Our robotics laboratory is studying large trusses that a robot arm joins from folded units. We need a collapsible truss building block: a braced box frame that travels flat, opens and locks. We will build and use it ourselves.

1. Ten blocks a year. It is a middle-priced laboratory item: sound bought parts are welcome, special tooling isn't.
2. Open, it stands at least 200 mm high and stays within 500 × 250 × 260 mm. Folded, it is no more than 105 mm high over everything.
3. No more than 3.5 kg.
4. One person opens, locks and folds it by hand, without tools or power. The top stays level all the way.
5. Locked, it carries 30 N on its top, about the weight of a second block. It stays locked standing, hanging from its top or upside down.
6. The top's height changes by no more than 1 mm between standing loaded and hanging.
7. The top has a flat area at least 100 mm across, for a hand or a gripper.
8. Any block joins any other end to end, with one hand tool and no loose fasteners. The joint accepts blocks that differ by 1 mm in height or width.
9. Two more blocks, each carrying 30 N, can be held out level from a fixed one, whichever side is up.
10. It is used indoors, dry, at room temperature, with up to twenty openings a day.
11. Worn moving parts can be changed without scrapping a frame.
12. Our prototype workshop makes it. There is no money for moulds or dies, and one technician does the assembly with hand tools and simple jigs.

The designer's answer:

**What the loads come to**

I assume a 2.9 kg block, or 28.4 N. Standing, the lock holds up 30 N of payload and about 14 N of upper frame and links: 44 N.

Held out, two loaded blocks weigh 2 × (28.4 + 30) = 117 N. With 442 mm from block to block, their moment at the fixed joint is 58.4 N × (0.221 + 0.663) m = 52 N m. This loads the couplings far more than the payload loads the lock.

**How the top rises level**

| Option | At the brief's limits | Verdict |
|---|---|---|
| Two-stage telescopic corner posts | 105 mm folded and 200 mm open leaves 10 mm of overlap | Posts tilt and jam |
| Knee-jointed corner posts | Four knees fold independently | Top isn't kept level |
| One long scissor in each long side | 380 mm links stand at 25°; each of two locks holds 44/2 × 344/161 = 47 N | Over eight times the load on each lock of the next layout |
| Two short scissors in each long side | 180 mm links stand at 63.6°; each of four locks holds 44/4 × 80/161 = 5.5 N | Chosen |

Each link turns on a corner at one end and on a slider at the other. The sliders stand 80 mm from the corner pivots when locked and 178 mm when folded. The pivot rows are 417 mm apart lengthwise, so two folded scissors leave 36 mm between their sliders.

The pivot rows rise from 24 to 161 mm apart. Pivots lie 29 mm inside each frame's outer face: 18 mm of frame, half a 19 mm link and 1.5 mm of clearance. Folding ends when the 41 mm corner blocks meet, at 82 mm.

The block is opened by lifting its top, which takes about 14 N. Pushing the sliders would take 14 × 178/24 = 104 N in all from the folded position.

**Pivots and guides**

Each slider has an LM8UU ball bush on an 8 mm hardened rod. In the locked position, 11 N on each of two sliders, 55 mm from the supports, bends the rod by 0.12 mm at the sliders.

The 20 pivots use sealed 8 × 16 × 5 bearings. Their outer rings are bonded, since a press fit in printed plastic relaxes. Turned pins slide through the inner rings and take clips from the side, so assembly needs no press.

**A lock without a height setting**

A thumbscrew on a slider could hold 5.5 N, but every millimetre of setting error would move the top by 0.5 mm. I use a strip of fixed length from corner pivot to slider pivot. Its hook grips a link boss without play, so it holds both pull and push. Its eye has 0.3 mm of play, or 0.15 mm in height.

Over the boss the hook is about 4.1 × 3 mm, with the load 8.7 mm from that section's middle. At 5.5 N that is 6 MPa as a straight bar. The outer jaw tapers from there as its lever shrinks, and with the hook's curve I estimate 8 MPa at worst. Letting go should take about 10 N.

Unhooked and swung up by hand, a strip clicks into a parking notch along its link and folds with it.

**Frames that come out the same size**

Welded frames would still need seats for rods and bearings, machined after the heat had moved them. Printed corners contain those seats. I bond 12.7 × 0.9 mm stainless tubes into them and lock each joint with a 2 mm cross pin.

The tubes float lengthwise until the epoxy sets, so a jig, not the saw, fixes the frame's size. Each half diagonal starts 16 mm deeper in its hub, then slides out into its corner.

**One pad that mates with its copy**

Separate male and female ends would dictate which way round a block goes. Each pad instead has studs on one half and sockets on the other. Studs locate and take shear; four captive M3 screws per joint take the pull.

The studs have 0.6 mm of play in the sockets, and their plate floats as much again. As far as the studs go, two blocks can therefore differ by 1.2 mm. The screws' threads have 0.4 mm each way in their 3.8 mm holes, so beyond 0.8 mm of difference they must tilt to start.

The upper screws act 193 mm from the lower pads' outer edge, so each sees 52/(2 × 0.193) = 135 N. At 0.25 N m a screw clamps with about 400 N. The scissors are soft lengthwise, so the frames bend and pry at the pads; I estimate 570 to 610 N in the worst screw. That is why its insert is 10 mm long: 600 N over π × 4 × 10 mm² is 4.8 MPa on the plastic.

The insert's knurl bears about 530 N for good. An M3 screw from behind therefore ties it to a 2 mm steel plate on the node's inner face, and an equal plate lies under each coupling screw's head. The room between the rod's block and the pivot clip's slot allows 6.8 × 10.6 mm. Less its 3.8 mm hole, that is 61 mm², and 610 N presses on it with 10 MPa, about a fifth of PETG's yield stress. A 7 mm washer would press with 22 MPa. The nodes are printed solid there.

**Materials and processes for ten blocks**

| Pieces | Material | Process and what it asks |
|---|---|---|
| Nodes, hubs | PETG | Printed; sockets sized in a jig, bearing seats bored |
| Sliders | PETG | Printed with the bush bore upright; bores finished |
| Links | PETG | Printed flat and solid; pin holes reamed from one zero |
| Pad backings, stud plates, socket blocks | PETG | Printed in fine layers |
| Middle disc | PETG | Printed solid, since screws clamp it |
| Top disc | Acrylic | Laser-cut |
| Lock strips | Acetal (POM) | Laser-cut; springs and jaws in one contour |
| Tubes | Stainless steel 304 | Sawn, cross-drilled, polished |
| Coupling plates | Stainless steel 304 | Sawn from 2 mm strip, drilled, edges filed |
| Pins | Stainless steel 303 | Turned in one chucking |
| Guide rods | Hardened shaft steel | Cut and chamfered |

Bought parts are the bearings, bushes, clips, cross pins, inserts and fasteners. There are no cables or hoses.

**Top plate**

The upper hub's 6 mm disc, a 3.6 mm disc and a 2 mm top disc are held by eight M5 screws on a 128 mm circle. Their 8.5 mm heads leave 119 mm free between them. The screws are drawn up lightly because the heads bear on acrylic.

**Assembly and service**

Fit bearings, inserts and coupling plates, then bond each frame in the jig. The screws behind the inserts are drawn up only until they touch, with epoxy on their threads, so that they don't pull the inserts inward. Build the scissors on the bench with their strips hooked, so their pins match the corner spacing. Fit the near pair and the upper frame with their two rods, then bring the far pair in through the open ends and slide in the other two. Add pads and plate last.

Each rod is bonded at one end only. With the left pad off and the bond warmed to 60 °C, it should twist out and free the sliders.

**Check against the brief**

The model below still lacks the damper and the bearing housings called for here; it can't be released until it has both.

| Need | Verdict |
|---|---|
| Ten a year, middle price | No moulds or dies; not costed: parts and hours must be priced before release |
| Open size | Met: 445 × 223 × 230 mm locked, within 500 × 250 × 260 mm; 245 mm high if pushed to its upper stop |
| Folded height | Met: 93 mm over the plate screws, of 105 mm allowed |
| Mass | 2.9 kg estimated against 3.5 kg, but without the damper and bearing housings; weigh the first block with both |
| Opened by one person, top level | Linked scissors guide the top, but only the frames tie one long side to the other; handling to be tested, also with the top lifted off centre |
| 30 N on top, locked any way up | 5.5 N a strip; to be tested |
| Height change | About 0.4 mm estimated from the strips, plus the bending of rods and frames; to be tested |
| Flat area | Met: 119 mm, where 100 mm is needed |
| Joining copies | Captive screws and one hexagon key; the studs accept 1.2 mm of difference, but starting the tilted screws at the 1 mm limit is to be tested; if they bind, their holes must grow to 4 mm, which gives the missing 0.2 mm |
| Two loaded blocks held out | To be tested, above all for creep: of the 570 to 610 N estimated, an insert's knurl bears about 530 N for good, and the plate behind it can take the whole pull at 10 MPa |
| Indoor use, twenty openings a day | To be tested, above all the hooks |
| Changing worn moving parts | Missed for the eight corner bearings, which are bonded into the frames; rods, sliders, links and strips come out, with the rods' release to be tested. Each corner bearing must sit in a housing screwed to its node; its room between lock strip and coupling screw is to be worked out |
| Workshop limits | No moulds or dies, and hand assembly with jigs; whether one technician can join and pin a whole frame before its epoxy sets is to be tried |

Of these weak spots I accept only that bonded frames can't be taken apart:

- Nothing brakes the fold. With all four hooks off, an unheld top drops 137 mm with about 2 J. One hand must hold the plate, and a folded block is carried by its lower frame. A damper on the scissors must make either frame sink slowly; its force is to be worked out and tested, and it may make opening heavier.
- The strips begin to yield at an estimated 370 N on the plate, or about 180 N if only two bear. The block isn't for leaning on, and a 10 cm drop while locked could leave the strips bent. The laboratory has still to be asked whether it can work within that; if not, the strips need a stronger hook.
- Bonded frames can't be taken apart, and the corner bearings are bonded in.

design.py (build123d, millimetres) builds the pieces and their assembly, and ends with product, the parts list, where each made piece names the folder of its shop programs. Its other words: bodies: what moves as one, the first standing still; joins: how the copies of a body hold; joints: a tree, each at 0 in the pose drawn; stops: copies that meet at the end of a range; loops: pins that close a linkage; followers: pushed along until they touch; order: each copy with the way it comes from, and how far; show: about six seconds of the product at work; limbs: a latch, tab or flap that bends as part of its piece; carries: the load of its use; yearly: how many are made in a year; spec: the ratings, loads, sizes and flows of such a product. Part 1 of 2:

FILE: design.py
"""Collapsible truss building block: two braced frames, four scissors, four lock strips, eight coupling pads."""
import math

from build123d import *


# Frames
LENGTH = 435  # over the nodes' end faces
WIDTH = 221
ARM = 18  # square section of the arms of nodes and hubs
LONG_ARM = 66.5  # from the node's outer corner to each socket's mouth
SHORT_ARM = 45
DIAGONAL_ARM = 68
DIAGONAL_ROOT = 22  # where that arm starts, inside the other two
BLOCK_HEIGHT = 41  # the blocks that carry rod and pivot; they meet when the unit is folded
ROD_BLOCK = 33.5
PIVOT_BLOCK = 34.5
AXIS_HEIGHT = 29  # rods and pivots above a frame's outer face
CORNER_RADIUS = 0.6
INSIDE_BLEND = 1.5  # in the corners beside the short arm
EDGE = 0.4
LEAD_IN = 0.3
FLOOR_GAP = 0.5  # under what goes into a blind hole
DIAGONAL_ANGLE = math.degrees(math.atan2(WIDTH, LENGTH))  # the diagonals aim at the outer corners

# Tubes: 1/2 inch, with abraded ends. Socket and tube end are both wetted with slow epoxy, and the tube is twisted in: a bead all round the collar and epoxy in the window show a full joint.
# A cross pin then goes through window and tube into the far wall, and is potted there. The tubes float lengthwise, so the bonding jig sets the frame's size:
# it is a flat plate with two end plates, to which the nodes are screwed by their pad inserts, 191 apart within 0.1, until the epoxy has set
TUBE_D = 12.7
TUBE_WALL = 0.9
WINDOW = (3.2, 4.5)  # along and across the tube
WINDOW_DEPTH = 12  # from the socket's mouth
LONG_WINDOW_DEPTH = 25.5
TUBE_TAIL = 3  # behind the window's middle
TUBE_DEPTH = WINDOW_DEPTH + TUBE_TAIL
LONG_TUBE_DEPTH = LONG_WINDOW_DEPTH + TUBE_TAIL
LONG_TUBE = LENGTH - 2 * (LONG_ARM - LONG_TUBE_DEPTH)
SHORT_TUBE = WIDTH - 2 * (SHORT_ARM - TUBE_DEPTH)  # also the lower half diagonals
HUB_TUBE_DEPTH = 40  # in the disc hub, where the plate's load bends the tubes
HUB_TUBE = 145  # the upper half diagonals
NODE_MOUTH = math.hypot(LENGTH, WIDTH) / 2 - DIAGONAL_ARM
CROSS_HUB_ARM = NODE_MOUTH - SHORT_TUBE + 2 * TUBE_DEPTH
DISC_HUB_ARM = NODE_MOUTH - HUB_TUBE + TUBE_DEPTH + HUB_TUBE_DEPTH

# Sockets, each with a collar printed on its mouth
SOCKET_D = 12.9  # a bond line of 0.1
COLLAR_D = 15.5
COLLAR_PROUD = 0.5
COLLAR_SEAM = (0.5, 0.3)  # the line round the collar: width, depth
DIAGONAL_SLIDE = TUBE_DEPTH + COLLAR_PROUD + FLOOR_GAP  # a half diagonal goes so much deeper into its hub, slides out from there into its node, and is wiped clean
CROSS_PIN = (2, 16)  # ISO 2338: diameter, length. It has 0.6 of float each way in its window until it is potted
CROSS_PIN_HOLE = 2.1  # through both walls of the tube
WINDOW_FLOOR = 7.6  # beyond the tube's axis, where the pin stands
DRILL_POINT = 1 / math.tan(math.radians(118 / 2))  # depth of a drill's cone, for each millimetre of radius

# Guide rods, sliders and LM8UU bushes
ROD_D = 8
ROD_BORE = 8.1
ROD_LAND = 10  # a node carries the rod over this length only, so it may stand 10 mrad askew; its long tube allows 7
ROD_RELIEF = 8.8  # behind a left node's land
ROD_LENGTH = 410  # it slides in through a left node and is bonded in a right one; warmed to 60 C it twists free when a slider is to be changed
ROD_CHAMFER = 0.5
ROD_START = LENGTH - ROD_BLOCK + ROD_LAND + (ROD_BORE / 2 - ROD_D / 2 + ROD_CHAMFER) * DRILL_POINT - ROD_LENGTH  # from the left node's end face
LINEAR_BALL_BUSH_SHAFT = 8  # shaft diameter (h6, hardened)
LINEAR_BALL_BUSH_D = 15  # outer diameter
LINEAR_BALL_BUSH_L = 24  # length
LINEAR_BALL_BUSH_SPAN = 17.5  # over the retaining ring grooves; 0 where there are none
LINEAR_BALL_BUSH_RING = 1.1  # groove width
LINEAR_BALL_BUSH_ROOT = 14.3  # groove diameter
LINEAR_BALL_BUSH_FLANGE = 0  # flange diameter; 0 where there is none
LINEAR_BALL_BUSH_FT = 0  # flange thickness
LINEAR_BALL_BUSH_PCD = 0  # flange holes' circle
LINEAR_BALL_BUSH_HOLE = 0  # flange hole
LINEAR_BALL_BUSH_HEAD = 0  # counterbore diameter
LINEAR_BALL_BUSH_SINK = 0  # counterbore depth
LINEAR_BALL_BUSH_OPEN = 0  # angle of the opening; 0 where the bush is closed
SLIDER_LENGTH = LINEAR_BALL_BUSH_L
BUSH_SEAT_D = LINEAR_BALL_BUSH_D + 0.03  # reamed; the bush is bonded, and the adhesive keys into its two grooves
SLIDER_HEIGHT = 20
SLIDER_BACK = 20.5  # from the rod to the face that takes the pivot bearing

# Pivots: 688-2RS bearings, steel pins and DIN 6799 clips
BEARING_BORE = 8
BEARING_D = 16
BEARING_WIDTH = 5
SEAT_D = BEARING_D + 0.04  # the outer ring is bonded, since a press fit in a print relaxes
JOURNAL_D = BEARING_BORE - 0.02  # f7: it slides in by hand, so no press goes through the balls
INNER_RING_D = 10.6
OUTER_RING_BORE = 11
CLIP_D = 11
CLIP_GROOVE_D = 5
CLIP_THICKNESS = 0.7
CLIP_MOUTH = 4.1
CLIP_SLOT = (12.2, 2.5)  # behind the bearing. The clip is pushed in through it; a hook passes beside the pin's nose, into the square end, and draws it out by a leg
PIN_END_PLAY = 0.1
PIN_GROOVE = CLIP_THICKNESS + 0.05
PIN_NOSE = 7  # from the shoulder to the tip
PIN_NOSE_D = 7  # a pilot for the bearing; it leaves the hook a lane of 2.6 x 1.7 on each side
PIN_LEAD = 0.5
PIN_HOLE_D = 5
PIN_SHANK_D = PIN_HOLE_D - 0.05  # bonded with epoxy
PIN_KEY = (4.2, 2, 1.5)  # a groove in the shank that the epoxy keys into: diameter, width, distance from the end
CENTRE_SHANK = 10  # each shank goes through its printed boss and about 8 on into the link's bar
OUTER_SHANK = 12
INNER_SHANK = 24

# Scissors
LINK = 180  # between the end pivots
LINK_OVERALL = 193
LINK_WIDTH = 19
LINK_THICKNESS = 10
LINK_EDGE = 0.8
LINK_GAP = 2.4
BOSS_D = 9.5
BOSS_BLEND = 0.8
OUTER_LINK_FACE = 38.5  # from the frame's side
LOCK_SPAN = 80  # from corner pivot to slider pivot when locked open
OUTER_LINK_BACK = OUTER_LINK_FACE + LINK_THICKNESS
INNER_LINK_BACK = OUTER_LINK_BACK + LINK_GAP + LINK_THICKNESS
SLIDER_FACE = ARM / 2 + SLIDER_BACK
SLIDER_REACH = PIVOT_BLOCK - SLIDER_FACE  # boss and shank are so much longer at a link's slider end
OUTER_BOSSES = [(0, PIVOT_BLOCK, OUTER_SHANK), (LINK, SLIDER_FACE, OUTER_SHANK + SLIDER_REACH)]
INNER_BOSSES = [(0, PIVOT_BLOCK, INNER_SHANK), (LINK / 2, OUTER_LINK_BACK, CENTRE_SHANK), (LINK, SLIDER_FACE, INNER_SHANK + SLIDER_REACH)]
LIFT = math.sqrt(LINK**2 - LOCK_SPAN**2)
HEIGHT = LIFT + 2 * AXIS_HEIGHT
OPEN_ANGLE = math.degrees(math.acos(LOCK_SPAN / LINK))
FOLDED_ANGLE = math.degrees(math.asin(2 * (BLOCK_HEIGHT - AXIS_HEIGHT) / LINK))  # the nodes meet
STEEPEST_ANGLE = math.degrees(math.acos((ROD_BLOCK - ARM / 2 + SLIDER_LENGTH / 2) / LINK))  # the sliders meet the nodes

# Lock strips: acetal. The eye turns on the outer link's boss at the node; the hook snaps over the inner link's boss at the slider and grips it without play,
# so the block stays locked standing, hanging or upside down. Nothing brakes the fold: the plate is held while the strips are off, and the folded block is carried by its lower frame.
STRIP_THICKNESS = 3
STRIP_BAR = 5
STRIP_END_D = 20
STRIP_JAW = 7  # the jaws reach so far below the pivots
STRIP_PLAY = 0.3
STRIP_FACE = PIVOT_BLOCK + 0.2
STRIP_FILLET = 2
STRIP_PARKED = OPEN_ANGLE  # it lies along the outer link, and folds with it
ARM_EDGE = (ARM / 2 - EDGE, AXIS_HEIGHT - ARM)  # of the node's short arm, from the pivot: swung right over, the bar's back lands on it
STRIP_SWING = round(180 + math.degrees(math.acos(STRIP_END_D / 2 / math.hypot(*ARM_EDGE)) - math.atan2(*ARM_EDGE)), 1)
HOOK_BARB = 0.65  # the outer jaw springs so far to let the boss in or out, at 28 N/mm and 34 MPa, which takes about 10 N at the hook; it rests unstrained
HOOK_RELIEF = (1.4, 0, 5.8)  # x, y, radius: it tapers that jaw to an even stress, behind boss and slider
HOOK_PAD = 0.6  # the jaw bears on the boss from so far above its axis down to the barb
HOOK_FILLET = 1
HOOK_LEAD = (1, 2)  # flare of the inner and the outer jaw
HOOK_FLEX = 5  # degrees that the outer jaw springs on the thickest boss
EYE_LIP = 3.4  # the solid jaws, which hold the boss and take the lock's push and pull, end so far behind and below the pivot
TAIL = 1.6  # the eye's front rim is slit free as a spring of 3 N/mm, which carries none of the lock's load
TAIL_SLIT = 1.2
TAIL_ROOT = 15  # degrees above the line of the pivots
TAIL_FLEX = 8  # degrees that the tail can spring
NOSE_D = 2.4  # at the tail's end, under the boss
NOSE_GRIP = 1  # it stands so far inside the boss's circle. Hooked, it rests unstrained in a notch as deep
PARKING_NOTCH = 0.6  # deep; the nose clicks into it, and still presses
NOTCH_FLANK = 15  # degrees

# Grip plate
DISC_D = 148
HUB_DISC = 6
MIDDLE_DISC = 3.6
TOP_DISC = 2
BOLT_CIRCLE = 128
BOLTS = 8
BOLT_HOLE = 5.5  # M5 clearance
BOLT_LENGTH = 20  # drawn up to only 0.5 N m over the lock nut's running torque, since the heads bear on acrylic
WASHER = (5.3, 10, 1)  # bore, outside, thickness; under lock nuts

# Coupling pads: studs on one half, their sockets on the other, so that a pad mates with its like. The studs locate and take the shear.
PAD_WIDTH = 26
PAD_HEIGHT = 35
PAD_CENTRE = (15, 20.5)  # on the node's end face
BACKING = 2
PAD_BLOCK = 3
PAD_GAP = 0.2  # from the block to the pad's centre line
PAD_NOTCH = (1.2, 6, 6.5)  # depth, length, place
STUD_HEIGHT = 2.8
STUD_PLAY = 0.6  # in the sockets, and again in the backing, where the stud plate floats: two pads mate 0.6 off centre, two blocks 1.2 apart in pitch or height
STUD_PLATE = 0.8  # behind the backing
STUD_POCKET = STUD_PLATE + 0.1
BACKING_RIM = 1
PAD_SCREWS = [(8.5, -12), (8.5, 12.5)]  # at the floor of the two large sockets
PAD_SCREW_SOCKET = 4.6
PAD_SCREW_HOLE = 2.2
PAD_SCREW_HEAD = 4.48
PAD_SCREW_LENGTH = 6
PAD_BOSS_D = 6.6
PAD_BOSS_PLAY = 0.5
ROUND_SOCKETS = [(3.4, -14.5, 2.6), (4, -1.5, 3), (9.5, -1.5, 3), (3.7, 3.3, 2.6), (3.4, 14.5, 2.6)]  # x, y, diameter
OBLONG_SOCKETS = [(7.5, -6.7), (6.8, 7.5)]
OBLONG = (7, 3)
INSERT_D = 3  # the hole for an M2 heat-set insert, and the insert as it sits; its knurl, 3.5 across, melts into the wall
INSERT_LENGTH = 4
INSERT_HOLE_DEPTH = 5.5

# Coupling screws take the pull. End to end, each left node meets a right node: a captive screw in the left one goes through both pads into an insert in the right one.
COUPLING_PLACE = (8, 3)  # on the pad, to either side
COUPLING_HOLE = 3.8
COUPLING_SCREW = (3, 30, 6, 2.2)  # M3: diameter, length, thread, waist
COUPLING_PITCH = 0.5
COUPLING_PLATE = (6.8, 10.6, 2, 3.2)  # width, height, thickness, bore. It is bonded on each node's inner face, between the rod's block and the clip's slot, and leaves the waist 0.5 each way
COUPLING_NUT = (5.5, 1.8)  # square: side, thickness. The screw parks in it, and runs out of it before it meets the other block's insert
NUT_POCKET = (6.5, 2)  # the nut floats 0.5 each way, and the screw with it
COUPLING_INSERT = (4, 10, 11.5)  # M3 heat-set: its hole, its length, the hole's depth. It is long, since the frames pry at the pads
INSERT_SCREW_LENGTH = 16  # M3, through the plate into the insert's back, which it ties to the plate. It ends 1 short of the other block's screw
PARKED_TIP = 4  # from the node's end face: inside the socket block
COUPLING_TRAVEL = COUPLING_SCREW[1] - PARKED_TIP - ARM - COUPLING_PLATE[2]  # then 3 of thread lie in the other block's insert

ON_FLOOR = (Align.CENTER, Align.CENTER, Align.MIN)
HANGING = (Align.CENTER, Align.CENTER, Align.MAX)


def heading(angle):
    return Vector(math.cos(math.radians(angle)), math.sin(math.radians(angle)), 0)


def node_sockets(hand):
    """The mouths of the long, short and diagonal sockets: z out of the mouth, x toward the window. hand: 1 left, -1 right."""
    along, across = heading(90 - hand * (90 - DIAGONAL_ANGLE)), heading(90 + hand * DIAGONAL_ANGLE)
    return [
        Plane((hand * LONG_ARM, ARM / 2, ARM / 2), (0, 0, 1), (hand, 0, 0)).location,
        Plane((hand * ARM / 2, SHORT_ARM, ARM / 2), (hand, 0, 0), (0, 1, 0)).location,
        Plane(along * DIAGONAL_ARM + Vector(0, 0, ARM / 2), across, along).location,
    ]


def node_rod(hand):
    """The mouth of the rod's bore: z out of it."""
    return Plane((hand * ROD_BLOCK, ARM / 2, AXIS_HEIGHT), (0, 0, 1), (hand, 0, 0)).location


def node_pivot(hand):
    """The mouth of the bearing seat: z into the node, x toward the clip's slot."""
    return Plane((hand * ARM / 2, PIVOT_BLOCK, AXIS_HEIGHT), (hand, 0, 0), (0, -1, 0)).location


def node_pad(hand):
    """The pad's centre: z out of the end face, y toward the other frame."""
    return Plane((0, *PAD_CENTRE), (0, -hand, 0), (-hand, 0, 0)).location


def hub_socket(arm, sx, sy, window_on_top):
    along = Vector(sx * heading(DIAGONAL_ANGLE).X, sy * heading(DIAGONAL_ANGLE).Y, 0)
    window = (0, 0, 1) if window_on_top else (sx * abs(along.Y), -sy * abs(along.X), 0)
    return Plane(along * arm + Vector(0, 0, ARM / 2), window, along).location


CORNERS = [(-1, -1), (1, -1), (1, 1), (-1, 1)]  # near left, near right, far right, far left
SLIDER_PIVOT = Plane((0, SLIDER_BACK, 0), (0, 0, -1), (0, -1, 0)).location
CENTRE_PIVOT = Plane((LINK / 2, 0, 0), (0, 1, 0), (0, 0, 1)).location
SCREWS_ON_PAD = [Location((-x, y, 0)) for x, y in PAD_SCREWS]
SCREW_ON_PAD = Location((-COUPLING_PLACE[0], COUPLING_PLACE[1], 0))  # among the sockets, for a left node
INSERT_ON_PAD = Location((*COUPLING_PLACE, 0))  # among the studs, for a right node


def collar():
    """z = 0 is the arm's end face. The edge is bevelled, so that it prints without support."""
    with BuildPart() as boss:
        Cone(COLLAR_D / 2, COLLAR_D / 2 - COLLAR_PROUD, COLLAR_PROUD, align=ON_FLOOR)
    return boss.part


def socket_room(depth, window_depth):
    """What a tube's socket, the seam round its collar and its window take out of an arm."""
    bore, rim = SOCKET_D / 2, COLLAR_D / 2
    with BuildPart() as room:
        with BuildSketch(Plane.XZ.rotated((0, 0, 90))):
            Polygon((0, COLLAR_PROUD), (0, -depth - bore * DRILL_POINT), (bore, -depth), (bore, COLLAR_PROUD - EDGE), (bore + EDGE, COLLAR_PROUD), align=None)
            Polygon((rim, 0), (rim + COLLAR_SEAM[0] / 2, -COLLAR_SEAM[1]), (rim + COLLAR_SEAM[0], 0), align=None)
        revolve(axis=Axis.Z)
        with Locations((-WINDOW_FLOOR, 0, -window_depth)):
            Box(WINDOW_FLOOR + ARM / 2 + 1, WINDOW[1], WINDOW[0], align=(Align.MIN, Align.CENTER, Align.CENTER))
    return room.part


def rod_room(through):
    """The rod's land, z out of its mouth: relieved and open to the end face in a left node, blind in a right one."""
    land, relief = ROD_BORE / 2, ROD_RELIEF / 2
    onward = [(relief, land - relief - ROD_LAND), (relief, -ROD_BLOCK), (0, -ROD_BLOCK)] if through else [(0, -ROD_LAND - land * DRILL_POINT)]
    with BuildPart() as room:
        with BuildSketch(Plane.XZ):
            Polygon((0, 0), (land + LEAD_IN, 0), (land, -LEAD_IN), (land, -ROD_LAND), *onward, align=None)
        revolve(axis=Axis.Z)
    return room.part


def bearing_room(to_face):
    """Seat for a 688 bearing, and behind it the slot for the pin's clip, which opens to_face from the axis."""
    with BuildPart() as room:
        Cylinder(SEAT_D / 2, BEARING_WIDTH, align=ON_FLOOR)
        Cone(SEAT_D / 2 + LEAD_IN, SEAT_D / 2, LEAD_IN, align=ON_FLOOR)
        with BuildSketch(Plane.XY.offset(BEARING_WIDTH)):
            RectangleRounded(CLIP_SLOT[0], CLIP_SLOT[0], CORNER_RADIUS)
            Rectangle(to_face + 1, CLIP_SLOT[0], align=(Align.MIN, Align.CENTER))
        extrude(amount=CLIP_SLOT[1])
    return room.part


def build_node(hand):
    long_room, room = socket_room(LONG_TUBE_DEPTH + FLOOR_GAP, LONG_WINDOW_DEPTH), socket_room(TUBE_DEPTH + FLOOR_GAP, WINDOW_DEPTH)
    seat, rod, ring = bearing_room(ARM / 2), rod_room(hand > 0), collar()
    corner = (Align.MIN, Align.MIN)
    with BuildPart() as arms:
        with BuildSketch() as plan:
            Rectangle(LONG_ARM, ARM, align=corner)
            Rectangle(ARM, SHORT_ARM, align=corner)
            with Locations(Location(heading(DIAGONAL_ANGLE) * DIAGONAL_ARM, (0, 0, DIAGONAL_ANGLE))):
                Rectangle(DIAGONAL_ARM - DIAGONAL_ROOT, ARM, align=(Align.MAX, Align.CENTER))
            inside, *others = plan.vertices().sort_by_distance((ARM, ARM, 0))
            fillet(others, CORNER_RADIUS)
            fillet(plan.vertices().sort_by_distance(inside)[0], INSIDE_BLEND)
        extrude(amount=ARM)
        chamfer(arms.edges().group_by(Axis.Z)[-1], EDGE)
    with BuildPart() as node:
        add(arms.part)
        with BuildSketch() as blocks:
            Rectangle(ROD_BLOCK, ARM, align=corner)
            Rectangle(ARM, PIVOT_BLOCK, align=corner)
            inside, *others = blocks.vertices().sort_by_distance((ARM, ARM, 0))
            fillet(others, CORNER_RADIUS)
            fillet(blocks.vertices().sort_by_distance(inside)[0], INSIDE_BLEND)
        extrude(amount=BLOCK_HEIGHT)
        levels = node.edges().group_by(Axis.Z)
        chamfer(levels[0] + levels[-1], EDGE)
        if hand < 0:
            mirror(about=Plane.YZ, mode=Mode.REPLACE)
        with Locations(*node_sockets(hand)):
            add(ring)
        for place, cutter in zip([*node_sockets(hand), node_pivot(hand), node_rod(hand)], [long_room, room, room, seat, rod]):
            with Locations(place):
                add(cutter, mode=Mode.SUBTRACT)
        with Locations(*[node_pad(hand) * screw for screw in SCREWS_ON_PAD]):
            Cylinder(INSERT_D / 2, INSERT_HOLE_DEPTH, align=HANGING, mode=Mode.SUBTRACT)
        if hand > 0:
            with Locations(node_pad(hand) * SCREW_ON_PAD):
                Cylinder(COUPLING_HOLE / 2, ARM, align=HANGING, mode=Mode.SUBTRACT)
                Box(NUT_POCKET[0], *NUT_POCKET, align=HANGING, mode=Mode.SUBTRACT)
        else:
            with Locations(node_pad(hand) * INSERT_ON_PAD):
                Cylinder(COUPLING_HOLE / 2, ARM, align=HANGING, mode=Mode.SUBTRACT)
                Cylinder(COUPLING_INSERT[0] / 2, COUPLING_INSERT[2], align=HANGING, mode=Mode.SUBTRACT)
    return node.part


def make_left_node():
    return build_node(1)


def make_right_node():
    return build_node(-1)


def build_hub(arm, with_disc):
    room, ring = socket_room((HUB_TUBE_DEPTH if with_disc else TUBE_DEPTH) + DIAGONAL_SLIDE, WINDOW_DEPTH), collar()
    with BuildPart() as hub:
        with BuildSketch() as cross:
            Rectangle(2 * arm, ARM, rotation=DIAGONAL_ANGLE)
            Rectangle(2 * arm, ARM, rotation=-DIAGONAL_ANGLE)
            fillet(cross.vertices(), CORNER_RADIUS)
        extrude(amount=ARM)
        if with_disc:
            Cylinder(DISC_D / 2, HUB_DISC, align=ON_FLOOR)
        levels = hub.edges().group_by(Axis.Z)
        chamfer(levels[0] + levels[-1], EDGE)
        if with_disc:
            with PolarLocations(BOLT_CIRCLE / 2, BOLTS):
                Hole(BOLT_HOLE / 2)
        with Locations(*[hub_socket(arm, sx, sy, with_disc) for sx, sy in CORNERS]):
            add(ring)
            add(room, mode=Mode.SUBTRACT)
    return hub.part


def make_cross_hub():
    return build_hub(CROSS_HUB_ARM, False)


def make_disc_hub():
    return build_hub(DISC_HUB_ARM, True)


def build_disc(thickness):
    with BuildPart() as disc:
        with BuildSketch():
            Circle(DISC_D / 2)
            with PolarLocations(BOLT_CIRCLE / 2, BOLTS):
                Circle(BOLT_HOLE / 2, mode=Mode.SUBTRACT)
        extrude(amount=thickness)
    return disc.part


def make_middle_disc():
    return build_disc(MIDDLE_DISC)


def make_top_disc():
    return build_disc(TOP_DISC)


def pin_holes(length, tail=TUBE_TAIL, turn=0):
    """The mouths of a tube's two cross holes: z out of them. The second lies tail from the far end, and is turned against the first."""
    return [Plane(heading(angle) * (TUBE_D / 2) + Vector(0, 0, z), (0, 0, 1), heading(angle)).location for z, angle in ((TUBE_TAIL, 0), (length - tail, turn))]


LONG_TUBE_HOLES = pin_holes(LONG_TUBE)
SHORT_TUBE_HOLES = pin_holes(SHORT_TUBE)
HUB_TUBE_HOLES = pin_holes(HUB_TUBE, HUB_TUBE_DEPTH - WINDOW_DEPTH, 90)  # the disc hub's windows face the other frame


def build_tube(length, holes):
    with BuildPart() as tube:
        with BuildSketch():
            Circle(TUBE_D / 2)
            Circle(TUBE_D / 2 - TUBE_WALL, mode=Mode.SUBTRACT)
        extrude(amount=length)
        with Locations(*holes):
            Hole(CROSS_PIN_HOLE / 2)
    return tube.part


def make_long_tube():
    return build_tube(LONG_TUBE, LONG_TUBE_HOLES)


def make_short_tube():
    return build_tube(SHORT_TUBE, SHORT_TUBE_HOLES)


def make_hub_tube():
    return build_tube(HUB_TUBE, HUB_TUBE_HOLES)


def make_guide_rod():
    with BuildPart() as rod:
        Cylinder(ROD_D / 2, ROD_LENGTH, align=ON_FLOOR)
        chamfer(rod.edges().filter_by(GeomType.CIRCLE), ROD_CHAMFER)
    return rod.part


def make_slider():
    """The rod runs along x. The clip's slot opens downward."""
    seat = bearing_room(SLIDER_HEIGHT / 2)
    with BuildPart() as slider:
        with BuildSketch(Plane.YZ) as outline:
            Circle(SLIDER_HEIGHT / 2)
            Rectangle(SLIDER_BACK, SLIDER_HEIGHT, align=(Align.MIN, Align.CENTER))
            fillet(outline.vertices().group_by(Axis.X)[-1], CORNER_RADIUS)
            Circle(BUSH_SEAT_D / 2, mode=Mode.SUBTRACT)  # takes an LM8UU bush
        extrude(amount=SLIDER_LENGTH / 2, both=True)
        ends = slider.edges().group_by(Axis.X)
        chamfer(ends[0] + ends[-1], EDGE)
        with Locations(SLIDER_PIVOT):
            add(seat, mode=Mode.SUBTRACT)
    return slider.part


def build_link(back, bosses):
    """A bar on its plain back face, z toward the frame's side. bosses: x, the face that each reaches, the length of its pin's shank."""
    with BuildPart() as link:
        with BuildSketch():
            with Locations((LINK / 2, 0)):
                SlotOverall(LINK_OVERALL, LINK_WIDTH)
        extrude(amount=LINK_THICKNESS)
        chamfer(link.edges().group_by(Axis.Z)[0], EDGE)
        fillet(link.edges().group_by(Axis.Z)[-1], LINK_EDGE)
        for x, face, shank in bosses:
            with Locations((x, 0, LINK_THICKNESS)):
                Cylinder(BOSS_D / 2, back - face - LINK_THICKNESS, align=ON_FLOOR)
        roots, *ends = link.edges().filter_by(GeomType.CIRCLE).filter_by(lambda edge: abs(edge.radius - BOSS_D / 2) < 0.01).group_by(Axis.Z)
        fillet(roots, BOSS_BLEND)
        chamfer([edge for level in ends for edge in level], LEAD_IN)
        for x, face, shank in bosses:
            with Locations((x, 0, back - face)):
                Hole(PIN_HOLE_D / 2, shank + FLOOR_GAP)
    return link.part


def make_outer_link():
    """From a lower node to an upper slider. It holds the centre bearing in its back, and the lock strip's eye on its short boss."""
    bar, seat, flank = build_link(OUTER_LINK_BACK, OUTER_BOSSES), bearing_room(LINK_WIDTH / 2), heading(90 - NOTCH_FLANK)
    with BuildPart() as link:
        add(bar)
        with BuildSketch(Plane.XY.offset(LINK_THICKNESS)):  # notches for the nose of the eye's tail: hooked and parked, in a left or a right corner
            for swing, depth in ((0, NOSE_GRIP), (STRIP_PARKED, PARKING_NOTCH)):
                for hand in (1, -1):
                    with PolarLocations(BOSS_D / 2 - depth + NOSE_D / 2 * (1 - 1 / flank.Y), 1, hand * (swing - 90 - OPEN_ANGLE)):
                        Polygon((0, 0), (flank.X * BOSS_D / 2, -flank.Y * BOSS_D / 2), (BOSS_D / 2, 0), flank * (BOSS_D / 2), align=None)
        extrude(amount=OUTER_LINK_FACE - PIVOT_BLOCK, mode=Mode.SUBTRACT)
        with Locations(CENTRE_PIVOT):
            add(seat, mode=Mode.SUBTRACT)
    return link.part


def make_inner_link():
    """From an upper node to a lower slider. It holds the centre pin."""
    return build_link(INNER_LINK_BACK, INNER_BOSSES)


def make_lock_strip():
    """The eye is at the origin."""
    boss, under_bar, far = BOSS_D / 2, STRIP_END_D / 2 - STRIP_BAR, STRIP_END_D
    barb = boss - HOOK_BARB
    lip = -math.sqrt(boss**2 - barb**2)
    throat = math.sqrt(LOCK_SPAN**2 - lip**2) - LOCK_SPAN - boss  # the inner jaw follows the boss's way out
    slit = STRIP_END_D / 2 - TAIL - TAIL_SLIT / 2
    with BuildPart() as strip:
        with BuildSketch() as outline:
            with Locations((0, 0), (LOCK_SPAN, 0)):
                Circle(STRIP_END_D / 2)
            with Locations((0, under_bar)):
                Rectangle(LOCK_SPAN, STRIP_BAR, align=(Align.MIN, Align.MIN))
            fillet([v for v in outline.vertices() if abs(v.Y - under_bar) < 0.01], STRIP_FILLET)
            with Locations((-far / 2, -STRIP_JAW), (LOCK_SPAN, -STRIP_JAW)):
                Rectangle(far, far, align=(Align.CENTER, Align.MAX), mode=Mode.SUBTRACT)
        extrude(amount=STRIP_THICKNESS)
        with BuildSketch():  # eye
            Circle(STRIP_END_D / 2 - TAIL)
            with Locations((-EYE_LIP, -EYE_LIP)):
                Rectangle(far, far, align=(Align.MIN, Align.MAX), mode=Mode.INTERSECT)
            Circle(boss + STRIP_PLAY / 2)
            SlotArc(CenterArc((0, 0), slit, -45, 45 + TAIL_ROOT, mode=Mode.PRIVATE), TAIL_SLIT)
        with BuildSketch(Location((LOCK_SPAN, 0))) as hook:
            with Locations(HOOK_RELIEF[:2]):
                Circle(HOOK_RELIEF[2])
            with Locations((0, HOOK_PAD)):
                Rectangle(far, far, align=(Align.CENTER, Align.MAX), mode=Mode.SUBTRACT)
            fillet(hook.vertices().sort_by(Axis.X)[-1], HOOK_FILLET)
            Circle(boss)
            Polygon((0, 0), (-boss, 0), (throat, lip), (-boss - HOOK_LEAD[0], -STRIP_JAW), (barb + HOOK_LEAD[1], -STRIP_JAW), (barb, lip), align=None)
        extrude(amount=STRIP_THICKNESS, mode=Mode.SUBTRACT)
        with BuildSketch():  # the tail's nose
            nose = STRIP_END_D / 2 - boss + NOSE_GRIP
            with Locations((0, (nose - STRIP_END_D) / 2)):
                SlotOverall(nose, NOSE_D, rotation=90)
        extrude(amount=STRIP_THICKNESS)
        fillet([edge for edge in strip.edges().filter_by(Axis.Z) if abs(edge.center().Y + STRIP_JAW) < 0.01], EDGE)
    return strip.part


def build_pin(shank):
    """z = 0 is the shoulder: the bonded shank below it, the journal for the 688 bearing, the clip's groove and the nose above."""
    journal, groove, stem, nose, key = JOURNAL_D / 2, CLIP_GROOVE_D / 2, PIN_SHANK_D / 2, PIN_NOSE_D / 2, PIN_KEY[0] / 2
    start, key_start = BEARING_WIDTH + PIN_END_PLAY, PIN_KEY[2] - shank
    with BuildPart() as pin:
        with BuildSketch(Plane.XZ):
            Polygon(
                (0, -shank), (stem - EDGE, -shank), (stem, EDGE - shank), (stem, key_start), (key, key_start), (key, key_start + PIN_KEY[1]), (stem, key_start + PIN_KEY[1]), (stem, 0),
                (journal, 0), (journal, start - PIN_LEAD), (journal - PIN_LEAD, start), (groove, start), (groove, start + PIN_GROOVE),
                (nose, start + PIN_GROOVE), (nose, PIN_NOSE - PIN_LEAD), (nose - PIN_LEAD, PIN_NOSE), (0, PIN_NOSE), align=None)
        revolve(axis=Axis.Z)
    return pin.part


def make_centre_pin():
    return build_pin(CENTRE_SHANK)


def make_outer_link_pin():
    return build_pin(OUTER_SHANK)


def make_inner_link_pin():
    return build_pin(INNER_SHANK)


def make_upper_slider_pin():
    return build_pin(OUTER_SHANK + SLIDER_REACH)


def make_lower_slider_pin():
    return build_pin(INNER_SHANK + SLIDER_REACH)


def coupling_pattern(side, play):
    """The studs (side 1) or the sockets (side -1) of a pad, smaller than the sockets by play."""
    with BuildSketch() as pattern:
        for x, y, d in ROUND_SOCKETS + [(x, y, PAD_SCREW_SOCKET) for x, y in PAD_SCREWS]:
            with Locations((side * x, y)):
                Circle((d - play) / 2)
        with Locations(*[(side * x, y) for x, y in OBLONG_SOCKETS]):
            SlotOverall(OBLONG[0] - play, OBLONG[1] - play)
    return pattern.sketch


def make_pad_backing():
    holes = coupling_pattern(1, 0)
    with BuildPart() as backing:
        with BuildSketch():
            RectangleRounded(PAD_WIDTH, PAD_HEIGHT, CORNER_RADIUS)
            add(holes, mode=Mode.SUBTRACT)
            with Locations(*SCREWS_ON_PAD):
                Circle((PAD_BOSS_D + PAD_BOSS_PLAY) / 2, mode=Mode.SUBTRACT)
            with Locations(SCREW_ON_PAD, INSERT_ON_PAD):
                Circle(COUPLING_HOLE / 2, mode=Mode.SUBTRACT)
        extrude(amount=BACKING)
        with BuildSketch():
            Rectangle(PAD_WIDTH / 2 - BACKING_RIM, PAD_HEIGHT - 2 * BACKING_RIM, align=(Align.MIN, Align.CENTER))
        extrude(amount=STUD_POCKET, mode=Mode.SUBTRACT)
    return backing.part


def make_stud_plate():
    studs = coupling_pattern(1, STUD_PLAY)
    with BuildPart() as plate:
        with BuildSketch():
            with Locations(((PAD_WIDTH / 2 - BACKING_RIM) / 2, 0)):
                RectangleRounded(PAD_WIDTH / 2 - BACKING_RIM - STUD_PLAY, PAD_HEIGHT - 2 * BACKING_RIM - STUD_PLAY, CORNER_RADIUS)
            with Locations(INSERT_ON_PAD):
                Circle((COUPLING_HOLE + STUD_PLAY) / 2, mode=Mode.SUBTRACT)
        extrude(amount=STUD_PLATE)
        extrude(studs, amount=BACKING + STUD_HEIGHT)
        chamfer(plate.edges().group_by(Axis.Z)[-1], EDGE)
    return plate.part


def make_socket_block():
    sockets = coupling_pattern(-1, 0)
    with BuildPart() as block:
        with BuildSketch(Plane.XY.offset(BACKING)):
            with Locations((-PAD_GAP, 0)):
                RectangleRounded(PAD_WIDTH / 2 - PAD_GAP, PAD_HEIGHT, CORNER_RADIUS, align=(Align.MAX, Align.CENTER))
            with Locations((-PAD_WIDTH / 2, PAD_NOTCH[2])):
                Rectangle(2 * PAD_NOTCH[0], PAD_NOTCH[1], mode=Mode.SUBTRACT)
            add(sockets, mode=Mode.SUBTRACT)
            with Locations(SCREW_ON_PAD):
                Circle(COUPLING_HOLE / 2, mode=Mode.SUBTRACT)
        extrude(amount=PAD_BLOCK)
        chamfer(block.edges().group_by(Axis.Z)[-1], LEAD_IN)
        with Locations(*SCREWS_ON_PAD):
            Cylinder(PAD_BOSS_D / 2, BACKING, align=ON_FLOOR)
        with Locations(*[Location((0, 0, BACKING)) * screw for screw in SCREWS_ON_PAD]):
            CounterSinkHole(PAD_SCREW_HOLE / 2, PAD_SCREW_SOCKET / 2, BACKING, 90)
    return block.part


def make_coupling_plate():
    with BuildPart() as plate:
        Box(*COUPLING_PLATE[:3], align=HANGING)
        Hole(COUPLING_PLATE[3] / 2)
    return plate.part


# Bought parts


def make_linear_ball_bush_bush():
    low = (Align.CENTER, Align.CENTER, Align.MIN)
    with BuildPart() as bush:
        Cylinder(LINEAR_BALL_BUSH_D / 2, LINEAR_BALL_BUSH_L, align=low)
        chamfer(bush.edges().filter_by(GeomType.CIRCLE), LINEAR_BALL_BUSH_D * 0.02)
        if LINEAR_BALL_BUSH_SPAN:  # grooves for retaining rings
            with Locations((0, 0, LINEAR_BALL_BUSH_L / 2 - LINEAR_BALL_BUSH_SPAN / 2), (0, 0, LINEAR_BALL_BUSH_L / 2 + LINEAR_BALL_BUSH_SPAN / 2 - LINEAR_BALL_BUSH_RING)):
                Cylinder(LINEAR_BALL_BUSH_D, LINEAR_BALL_BUSH_RING, align=low, mode=Mode.SUBTRACT)
                Cylinder(LINEAR_BALL_BUSH_ROOT / 2, LINEAR_BALL_BUSH_RING, align=low)
        if LINEAR_BALL_BUSH_FLANGE:
            Cylinder(LINEAR_BALL_BUSH_FLANGE / 2, LINEAR_BALL_BUSH_FT, align=low)
            with Locations(Plane.XY.rotated((180, 0, 0))):
                with PolarLocations(LINEAR_BALL_BUSH_PCD / 2, 4, 45):
                    CounterBoreHole(LINEAR_BALL_BUSH_HOLE / 2, LINEAR_BALL_BUSH_HEAD / 2, LINEAR_BALL_BUSH_SINK, LINEAR_BALL_BUSH_FT)
        with Locations((0, 0, 0), (0, 0, LINEAR_BALL_BUSH_L - LINEAR_BALL_BUSH_D * 0.03)):  # the end seals lie a little inside the sleeve
            Cylinder(LINEAR_BALL_BUSH_D * 0.3 + LINEAR_BALL_BUSH_SHAFT * 0.2, LINEAR_BALL_BUSH_D * 0.03, align=low, mode=Mode.SUBTRACT)
        Cylinder(LINEAR_BALL_BUSH_SHAFT / 2 + 0.02, LINEAR_BALL_BUSH_L, align=low, mode=Mode.SUBTRACT)
        if LINEAR_BALL_BUSH_OPEN:  # a wedge cut away for the shaft's supports
            with BuildSketch():
                Polygon((0, 0), (-LINEAR_BALL_BUSH_D * math.tan(math.radians(LINEAR_BALL_BUSH_OPEN / 2)), -LINEAR_BALL_BUSH_D), (LINEAR_BALL_BUSH_D * math.tan(math.radians(LINEAR_BALL_BUSH_OPEN / 2)), -LINEAR_BALL_BUSH_D), align=None)
            extrude(amount=LINEAR_BALL_BUSH_L, mode=Mode.SUBTRACT)
    return bush.part.moved(Location((0, 0, -LINEAR_BALL_BUSH_FT)))  # the flange's seat comes to z = 0


def build_ring(bore, outside, height, edge=0):
    with BuildPart() as ring:
        Cylinder(outside / 2, height, align=ON_FLOOR)
        if edge:
            chamfer(ring.edges().filter_by(GeomType.CIRCLE), edge)
        Hole(bore / 2)
    return ring.part


def make_bearing_inner_ring():
    return build_ring(BEARING_BORE, INNER_RING_D, BEARING_WIDTH)


def make_bearing_outer_ring():
    # with the balls and seals in one
    return build_ring(OUTER_RING_BORE, BEARING_D, BEARING_WIDTH, LEAD_IN)


def make_plate_washer():
    return build_ring(*WASHER)


def build_insert(thread, outside, length):
    with BuildPart() as insert:
        Cylinder(outside / 2, length, align=HANGING)
        Hole(thread / 2)
    return insert.part


def make_pad_insert():
    return build_insert(2, INSERT_D, INSERT_LENGTH)


def make_coupling_insert():
    return build_insert(COUPLING_SCREW[0], *COUPLING_INSERT[:2])


def make_coupling_nut():
    with BuildPart() as nut:
        Box(COUPLING_NUT[0], *COUPLING_NUT, align=HANGING)
        Hole(COUPLING_SCREW[0] / 2)
    return nut.part


def make_cross_pin():
    with BuildPart() as pin:
        Cylinder(CROSS_PIN[0] / 2, CROSS_PIN[1], align=ON_FLOOR)
        chamfer(pin.edges().filter_by(GeomType.CIRCLE), CROSS_PIN[0] / 10)
    return pin.part


def make_pin_clip():
    with BuildPart() as clip:
        with BuildSketch():
            Circle(CLIP_D / 2)
            Circle(CLIP_GROOVE_D / 2, mode=Mode.SUBTRACT)
            Rectangle(CLIP_D, CLIP_MOUTH, align=(Align.MAX, Align.CENTER), mode=Mode.SUBTRACT)
        extrude(amount=CLIP_THICKNESS)
    return clip.part


def build_screw(profile, key, depth):
    """A turned profile whose first point is the top's centre, with a hexagon socket."""
    with BuildPart() as screw:
        with BuildSketch(Plane.XZ):
            Polygon(*profile, align=None)
        revolve(axis=Axis.Z)
        with BuildSketch(Plane.XY.offset(profile[0][1])):
            RegularPolygon(key / 2, 6, major_radius=False)
        extrude(amount=-depth, mode=Mode.SUBTRACT)
    return screw.part


def make_pad_screw():
    head, tip = PAD_SCREW_HEAD / 2, -PAD_SCREW_LENGTH
    return build_screw([(0, 0), (0, tip), (0.8, tip), (1, tip + 0.2), (1, 1 - head), (head, 0)], 1.3, 0.8)


def make_coupling_screw():
    d, length, thread, waist = COUPLING_SCREW
    tip, start, lead = -length, thread - length, (d - waist) / 2
    return build_screw([
        (0, 3), (0, tip), (waist / 2, tip), (d / 2, tip + lead), (d / 2, start - lead), (waist / 2, start), (waist / 2, 0), (2.75, 0), (2.75, 2.7), (2.5, 3)], 2.5, 1.5)


def make_insert_screw():
    tip = -INSERT_SCREW_LENGTH
    return build_screw([(0, 3), (0, tip), (1.1, tip), (1.5, tip + 0.4), (1.5, 0), (2.75, 0), (2.75, 2.7), (2.5, 3)], 2.5, 1.5)


def make_plate_screw():
    tip = -BOLT_LENGTH
    return build_screw([(0, 5), (0, tip), (1.9, tip), (2.5, tip + 0.6), (2.5, 0), (4.25, 0), (4.25, 4.5), (3.85, 5)], 4, 2.75)


def make_plate_nut():
    with BuildPart() as nut:
        with BuildSketch():
            RegularPolygon(4, 6, major_radius=False)
        extrude(amount=4.7)
        with Locations((0, 0, 4.7)):
            Cone(3.75, 3.2, 1.5, align=ON_FLOOR)
        Hole(2.5)
    return nut.part


# Places. Corners 0 to 3 are the lower frame's and 4 to 7 the upper frame's, each in the order of CORNERS.

SPOTS = [(sx, sy, up) for up in (1, -1) for sx, sy in CORNERS]  # up: the way to the other frame
HANDS = [sx * sy * up for sx, sy, up in SPOTS]
NODES = [Plane((sx * LENGTH / 2, sy * WIDTH / 2, 0 if up > 0 else HEIGHT), (-sy * up, 0, 0), (0, 0, up)).location for sx, sy, up in SPOTS]
PADS = [node * node_pad(hand) for node, hand in zip(NODES, HANDS)]
LEFT = [k for k, hand in enumerate(HANDS) if hand > 0]
RIGHT = [k for k, hand in enumerate(HANDS) if hand < 0]
COUPLING_SCREWS = [PADS[k] * SCREW_ON_PAD * Location((0, 0, 0), (180, 0, 0)) for k in LEFT]  # on the end face, z into the frame
COUPLING_PLATES = [pad * (SCREW_ON_PAD if hand > 0 else INSERT_ON_PAD) * Location((0, 0, -ARM)) for pad, hand in zip(PADS, HANDS)]  # on the inner face, z toward the end face
DISC_HUB = Location((0, 0, HEIGHT), (180, 0, 0))

SOCKETS = [  # eight each: long tubes, short tubes, diagonals at the nodes, diagonals at the hubs
    *[node * node_sockets(hand)[row] for row in range(3) for node, hand in zip(NODES, HANDS)],
    *[hub_socket(CROSS_HUB_ARM, sx, sy, False) for sx, sy in CORNERS],
    *[DISC_HUB * hub_socket(DISC_HUB_ARM, sx, -sy, True) for sx, sy in CORNERS],
]
CROSS_PINS = [mouth * Location((-WINDOW_FLOOR, 0, -LONG_WINDOW_DEPTH if k < 8 else -WINDOW_DEPTH), (0, 90, 0)) for k, mouth in enumerate(SOCKETS)]
LONG_SIDES = [(0, 1), (2, 3), (5, 4), (7, 6)]  # the sockets at each tube's start and end; here from a left node to a right one
SHORT_SIDES = [(8, 11), (9, 10), (12, 15), (13, 14)]
LOWER_DIAGONALS = [(16, 24), (17, 25), (18, 26), (19, 27)]
UPPER_DIAGONALS = [(20, 28), (21, 29), (22, 30), (23, 31)]
RODS = [NODES[left] * Plane((ROD_START, ARM / 2, AXIS_HEIGHT), (0, 1, 0), (1, 0, 0)).location for left, _ in LONG_SIDES]


def pivot_point(corner, inward, inboard):
    """A point level with that corner's pivot, inward from it along the rod and inboard from the frame's side."""
    sx, sy, up = SPOTS[corner]
    return Vector(sx * (LENGTH / 2 - ARM / 2 - inward), sy * (WIDTH / 2 - inboard), HEIGHT / 2 - up * LIFT / 2)


def link_place(node, slider, back):
    start = pivot_point(node, 0, back)
    return Plane(start, pivot_point(slider, LOCK_SPAN, back) - start, (0, SPOTS[node][1], 0)).location

SLIDERS = [Location(pivot_point(k, LOCK_SPAN, ARM / 2), (0, 0, 0 if sy < 0 else 180)) for k, (sx, sy, up) in enumerate(SPOTS)]
OUTER_LINKS = [link_place(k, k + 4, OUTER_LINK_BACK) for k in range(4)]
INNER_LINKS = [link_place(k + 4, k, INNER_LINK_BACK) for k in range(4)]
STRIPS = [Plane(pivot_point(k, 0, STRIP_FACE + STRIP_THICKNESS * (sx == sy)), (-sx, 0, 0), (0, sx, 0)).location for k, (sx, sy) in enumerate(CORNERS)]
PIVOTS = [  # four each: lower nodes, upper nodes, lower sliders, upper sliders, crossings
    *[node * node_pivot(hand) for node, hand in zip(NODES, HANDS)],
    *[slider * SLIDER_PIVOT for slider in SLIDERS],
    *[link * CENTRE_PIVOT for link in OUTER_LINKS],
]
BOLT_SPOTS = [heading(k * 360 / BOLTS) * (BOLT_CIRCLE / 2) for k in range(BOLTS)]
PLATE_TOP = HEIGHT + MIDDLE_DISC + TOP_DISC

if __name__ == "__main__":
    left_node, right_node = make_left_node(), make_right_node()
    long_tube, short_tube, hub_tube, guide_rod = make_long_tube(), make_short_tube(), make_hub_tube(), make_guide_rod()
    cross_pin = make_cross_pin()
    slider, bush = make_slider(), make_linear_ball_bush_bush()
    outer_link, inner_link, strip = make_outer_link(), make_inner_link(), make_lock_strip()
    outer_pin, inner_pin, centre_pin, clip = make_outer_link_pin(), make_inner_link_pin(), make_centre_pin(), make_pin_clip()
    upper_slider_pin, lower_slider_pin = make_upper_slider_pin(), make_lower_slider_pin()
    outer_ring, inner_ring = make_bearing_outer_ring(), make_bearing_inner_ring()
    backing, stud_plate, socket_block, pad_screw, insert = make_pad_backing(), make_stud_plate(), make_socket_block(), make_pad_screw(), make_pad_insert()
    coupling_screw, coupling_plate, coupling_nut, coupling_insert = make_coupling_screw(), make_coupling_plate(), make_coupling_nut(), make_coupling_insert()
    insert_screw = make_insert_screw()
    plate_screw, plate_washer, plate_nut = make_plate_screw(), make_plate_washer(), make_plate_nut()
    assembly = Compound(children=[
        *[place * left_node for place, hand in zip(NODES, HANDS) if hand > 0],  # Left node
        *[place * right_node for place, hand in zip(NODES, HANDS) if hand < 0],  # Right node
        Location((0, 0, 0)) * make_cross_hub(),  # Cross hub-1
        DISC_HUB * make_disc_hub(),  # Disc hub-1
        *[SOCKETS[a] * Location((0, 0, -LONG_TUBE_DEPTH)) * long_tube for a, _ in LONG_SIDES],  # Long tube
        *[SOCKETS[a] * Location((0, 0, -TUBE_DEPTH)) * short_tube for a, _ in SHORT_SIDES + LOWER_DIAGONALS],  # Short tube
        *[SOCKETS[a] * Location((0, 0, -TUBE_DEPTH)) * hub_tube for a, _ in UPPER_DIAGONALS],  # Hub tube
        *[place * cross_pin for place in CROSS_PINS],  # Cross pin
        *[place * guide_rod for place in RODS],  # Guide rod
        *[place * slider for place in SLIDERS],  # Slider
        *[place * Location((-SLIDER_LENGTH / 2, 0, 0), (0, 90, 0)) * bush for place in SLIDERS],  # Linear ball bush
        *[place * outer_link for place in OUTER_LINKS],  # Outer link
        *[place * inner_link for place in INNER_LINKS],  # Inner link
        *[place * strip for place in STRIPS],  # Lock strip
        *[place * outer_pin for place in PIVOTS[0:4]],  # Outer link pin
        *[place * inner_pin for place in PIVOTS[4:8]],  # Inner link pin
        *[place * lower_slider_pin for place in PIVOTS[8:12]],  # Lower slider pin
        *[place * upper_slider_pin for place in PIVOTS[12:16]],  # Upper slider pin
        *[place * centre_pin for place in PIVOTS[16:20]],  # Centre pin
        *[place * outer_ring for place in PIVOTS],  # Bearing outer ring
        *[place * inner_ring for place in PIVOTS],  # Bearing inner ring
        *[place * Location((0, 0, BEARING_WIDTH + PIN_END_PLAY)) * clip for place in PIVOTS],  # Pin clip
        *[place * backing for place in PADS],  # Pad backing
        *[place * stud_plate for place in PADS],  # Stud plate
        *[place * socket_block for place in PADS],  # Socket block
        *[place * Location((0, 0, COUPLING_SCREW[1] - PARKED_TIP)) * coupling_screw for place in COUPLING_SCREWS],  # Coupling screw
        *[place * coupling_plate for place in COUPLING_PLATES],  # Coupling plate
        *[place * Location((0, 0, NUT_POCKET[1])) * coupling_nut for place in COUPLING_SCREWS],  # Coupling nut
        *[PADS[k] * INSERT_ON_PAD * coupling_insert for k in RIGHT],  # Coupling insert
        *[COUPLING_PLATES[k] * Location((0, 0, -COUPLING_PLATE[2]), (180, 0, 0)) * insert_screw for k in RIGHT],  # Insert screw
        *[place * screw * insert for place in PADS for screw in SCREWS_ON_PAD],  # Pad insert
        *[place * screw * Location((0, 0, BACKING - (PAD_SCREW_SOCKET - PAD_SCREW_HEAD) / 2)) * pad_screw for place in PADS for screw in SCREWS_ON_PAD],  # Pad screw
        Location((0, 0, HEIGHT)) * make_middle_disc(),  # Middle disc-1
        Location((0, 0, HEIGHT + MIDDLE_DISC)) * make_top_disc(),  # Top disc-1
        *[Location(spot + Vector(0, 0, PLATE_TOP)) * plate_screw for spot in BOLT_SPOTS],  # Plate screw
        *[DISC_HUB * Location((spot.X, -spot.Y, HUB_DISC)) * plate_washer for spot in BOLT_SPOTS],  # Plate washer
        *[DISC_HUB * Location((spot.X, -spot.Y, HUB_DISC + WASHER[2])) * plate_nut for spot in BOLT_SPOTS],  # Plate nut
    ])


# The names of the copies, and how they go together


def named(piece, *indices):
    return [f"{piece}-{k + 1}" for k in indices]


def xyz(vector):
    return [round(v, 4) + 0.0 for v in vector]


def toward(place, x, y, z):
    """A direction of that place, in the product's frame."""
    return xyz((place * Location((x, y, z))).position - place.position)


def put(copies, way=None, travel=None, **more):
    return {"put": copies, **({"from": way, "travel": travel} if way else {}), **more}


NODE_NAMES = [f"{'Left' if hand > 0 else 'Right'} node-{HANDS[:k + 1].count(hand)}" for k, hand in enumerate(HANDS)]
PIN_NAMES = [name for piece in ("Outer link pin", "Inner link pin", "Lower slider pin", "Upper slider pin", "Centre pin") for name in named(piece, *range(4))]
SEAT_NAMES = NODE_NAMES + named("Slider", *range(8)) + named("Outer link", *range(4))  # what holds each pivot's bearing
PIN_LINKS = [name for link in ("Outer", "Inner", "Inner", "Outer", "Inner") for name in named(f"{link} link", *range(4))]  # what holds each pivot's pin
SOCKET_NAMES = 3 * NODE_NAMES + 4 * ["Cross hub-1"] + 4 * ["Disc hub-1"]  # what has each socket
TUBE_NAMES = named("Long tube", *range(4)) + named("Short tube", *range(8)) + named("Hub tube", *range(4))
STRUTS = list(zip(TUBE_NAMES, LONG_SIDES + SHORT_SIDES + LOWER_DIAGONALS + UPPER_DIAGONALS))  # each tube, and the sockets at its ends


def strut_copies(n):
    tube, ends = STRUTS[n]
    return [tube, *named("Cross pin", *ends)]


def bearing(pivot):
    return named("Bearing outer ring", pivot) + named("Bearing inner ring", pivot)


def pin_copies(*pivots):
    # an inner ring is a sliding fit, shut in between boss and clip, and goes with its pin by friction
    return [name for k in pivots for name in (PIN_NAMES[k], *named("Bearing inner ring", k), *named("Pin clip", k))]


def frame_copies(level):
    """level: 0 the lower frame, 1 the upper."""
    corners, sides = range(4 * level, 4 * level + 4), (2 * level, 2 * level + 1)
    copies = [NODE_NAMES[k] for k in corners] + named("Guide rod", *sides)
    copies += [name for n in (*sides, *[4 + s for s in sides], *[8 + k for k in corners]) for name in strut_copies(n)]
    for piece in ("Bearing outer ring", "Pad backing", "Stud plate", "Socket block", "Coupling plate"):
        copies += named(piece, *corners)
    for piece in ("Pad insert", "Pad screw"):
        copies += named(piece, *range(8 * level, 8 * level + 8))
    for piece in ("Coupling nut", "Coupling insert", "Insert screw"):
        copies += named(piece, *sides)
    if level == 0:
        return copies + ["Cross hub-1"]
    return copies + ["Disc hub-1", "Middle disc-1", "Top disc-1"] + [name for piece in ("Plate screw", "Plate washer", "Plate nut") for name in named(piece, *range(BOLTS))]


def cross_pin_step(socket):
    return put(named("Cross pin", socket), toward(CROSS_PINS[socket], 0, 0, 1), CROSS_PIN[1] + 1)


def bearing_step(pivot):
    return put(bearing(pivot), toward(PIVOTS[pivot], 0, 0, -1), 20)


def pin_step(pivot):
    return put([PIN_NAMES[pivot]], toward(PIVOTS[pivot], 0, 0, 1), 40)


def clip_step(pivot):
    return put(named("Pin clip", pivot), toward(PIVOTS[pivot], 1, 0, 0), 18)


def node_group(k):
    way, back = toward(PADS[k], 0, 0, 1), toward(PADS[k], 0, 0, -1)
    steps = [put([NODE_NAMES[k]]), bearing_step(k), put(named("Pad insert", 2 * k, 2 * k + 1), way, 10)]
    if k in LEFT:
        n = LEFT.index(k)
        steps += [put(named("Coupling nut", n), way, 10), put(named("Coupling plate", k), back, 20), put(named("Coupling screw", n), back, 40)]
    else:
        n = RIGHT.index(k)
        steps += [put(named("Coupling insert", n), way, 15), put(named("Coupling plate", k), back, 20), put(named("Insert screw", n), back, 40)]
    return {"group": f"node {k + 1}", "steps": steps}


def frame_steps(level):
    """The cross lies in the jig with its tubes pushed deep into the hub. The rectangle is laid over it, one tube after another slides out into its node, and all are pinned, while the epoxy is wet."""
    first, side, up = 4 * level, 2 * level, 1 - 2 * level
    cross, pushed_in = [put(["Disc hub-1" if level else "Cross hub-1"])], {}
    for k in range(first, first + 4):
        cross += [put([TUBE_NAMES[8 + k]], toward(SOCKETS[24 + k], 0, 0, 1), 45)]
        pushed_in[TUBE_NAMES[8 + k]] = toward(SOCKETS[24 + k], 0, 0, -DIAGONAL_SLIDE)
    far_side = [
        node_group(first + 3), put([f"@node {first + 4}"]),
        put([TUBE_NAMES[side + 1]], [1, 0, 0], 40),
        node_group(first + 2), put([f"@node {first + 3}"], [1, 0, 0], 40),
    ]
    rectangle = [
        node_group(first), put([f"@node {first + 1}"]),
        put([TUBE_NAMES[side]], [1, 0, 0], 40),
        node_group(first + 1), put([f"@node {first + 2}"], [1, 0, 0], 40),
        put(TUBE_NAMES[side + 4:side + 6], [0, 1, 0], 25),
        {"group": f"far side {level + 1}", "steps": far_side}, put([f"@far side {level + 1}"], [0, 1, 0], 25),
    ]
    pins = [cross_pin_step(8 * row + k) for row in range(4) for k in range(first, first + 4)]
    return [*cross, {"group": f"rectangle {level + 1}", "steps": rectangle}, put([f"@rectangle {level + 1}"], [0, 0, up], 60, aside=pushed_in), *pins]


def scissor_group(k):
    """With its strip hooked, a scissor is a stiff frame whose pins stand as far apart as the nodes' bearings."""
    outward = [0, CORNERS[k][1], 0]
    outer = [put(named("Outer link", k)), bearing_step(16 + k), pin_step(k), pin_step(12 + k)]
    steps = [
        put(named("Inner link", k)), pin_step(16 + k), pin_step(4 + k), pin_step(8 + k),
        {"group": f"outer link {k + 1}", "steps": outer}, put([f"@outer link {k + 1}"], outward, 30), clip_step(16 + k),
        put(named("Lock strip", k), outward, 20),
    ]
    for n in (k, k + 4):
        housing = [put(named("Slider", n)), put(named("Linear ball bush", n), [1, 0, 0], 30), bearing_step(8 + n)]
        steps += [{"group": f"slider {n + 1}", "steps": housing}, put([f"@slider {n + 1}"], outward, 15), clip_step(8 + n)]
    return {"group": f"scissor {k + 1}", "steps": steps}


def rod_step(n):
    return put(named("Guide rod", n), toward(RODS[n], 0, 0, -1), LENGTH)


def scissor_step(k):
    """In through the open end of the block, then outward into the nodes' bearings."""
    sx, sy = CORNERS[k]
    return put([f"@scissor {k + 1}"], path=[[0, -sy * 40, 0], [sx * 150, 0, 0]])


def pad_steps(k):
    way = toward(PADS[k], 0, 0, 1)
    pad = [put(named("Pad backing", k)), put(named("Stud plate", k), toward(PADS[k], 0, 0, -1), 10), put(named("Socket block", k), way, 10)]
    return [{"group": f"pad {k + 1}", "steps": pad}, put([f"@pad {k + 1}"], way, 10), put(named("Pad screw", 2 * k, 2 * k + 1), way, 15)]


def scissor_joints(k):
    """Positive angles raise the links and the strip."""
    sx, n = CORNERS[k][0], k + 1
    return [
        {"name": f"corner pivot {n}" if k else "lift", "type": "hinge", "on": "lower frame", "moves": f"outer link {n}",
         "at": xyz(PIVOTS[k].position), "axis": [0, sx, 0], **({} if k else LIFT_JOINT)},
        {"name": f"lower slide {n}", "type": "slide", "on": "lower frame", "moves": f"lower slider {n}", "at": xyz(SLIDERS[k].position), "axis": [-sx, 0, 0]},
        {"name": f"slider pivot {n}", "type": "hinge", "on": f"lower slider {n}", "moves": f"inner link {n}", "at": xyz(PIVOTS[8 + k].position), "axis": [0, -sx, 0]},
        *([] if k else [{"name": "upper pivot", "type": "hinge", "on": "inner link 1", "moves": "upper frame", "at": xyz(PIVOTS[4].position), "axis": [0, sx, 0]}]),
        {"name": f"upper slide {n}", "type": "slide", "on": "upper frame", "moves": f"upper slider {n}", "at": xyz(SLIDERS[4 + k].position), "axis": [-sx, 0, 0]},
        {"name": f"lock {n}", "type": "hinge", "on": f"outer link {n}", "moves": f"lock strip {n}", "at": xyz(STRIPS[k].position), "axis": [0, sx, 0],
         "range": [0, STRIP_SWING], "holds_by": [f"hook jaw {n}", f"Inner link-{n}"]},
    ]


def strip_limbs(k):
    """The hook's outer jaw, with its root over the boss, and the eye's tail."""
    strip, far, top = STRIPS[k], STRIP_END_D, STRIP_THICKNESS + 1
    jaw_root, tail_root = Vector(LOCK_SPAN, (far / 2 + HOOK_RELIEF[2]) / 2, 0), Vector(math.sqrt(((far - TAIL) / 2) ** 2 - EYE_LIP**2), -EYE_LIP, 0)
    return [
        {"name": f"hook jaw {k + 1}", "of": f"Lock strip-{k + 1}", "box": [[LOCK_SPAN, -far, -1], [LOCK_SPAN + far, far, top]],
         "at": xyz((strip * Location(jaw_root)).position), "axis": toward(strip, 0, 0, 1), "range": [0, HOOK_FLEX]},
        {"name": f"eye tail {k + 1}", "of": f"Lock strip-{k + 1}", "box": [[-NOSE_D, -far, -1], [far, -EYE_LIP - STRIP_PLAY / 2, top]],
         "at": xyz((strip * Location(tail_root)).position), "axis": toward(strip, 0, 0, 1), "range": [0, TAIL_FLEX]},
    ]
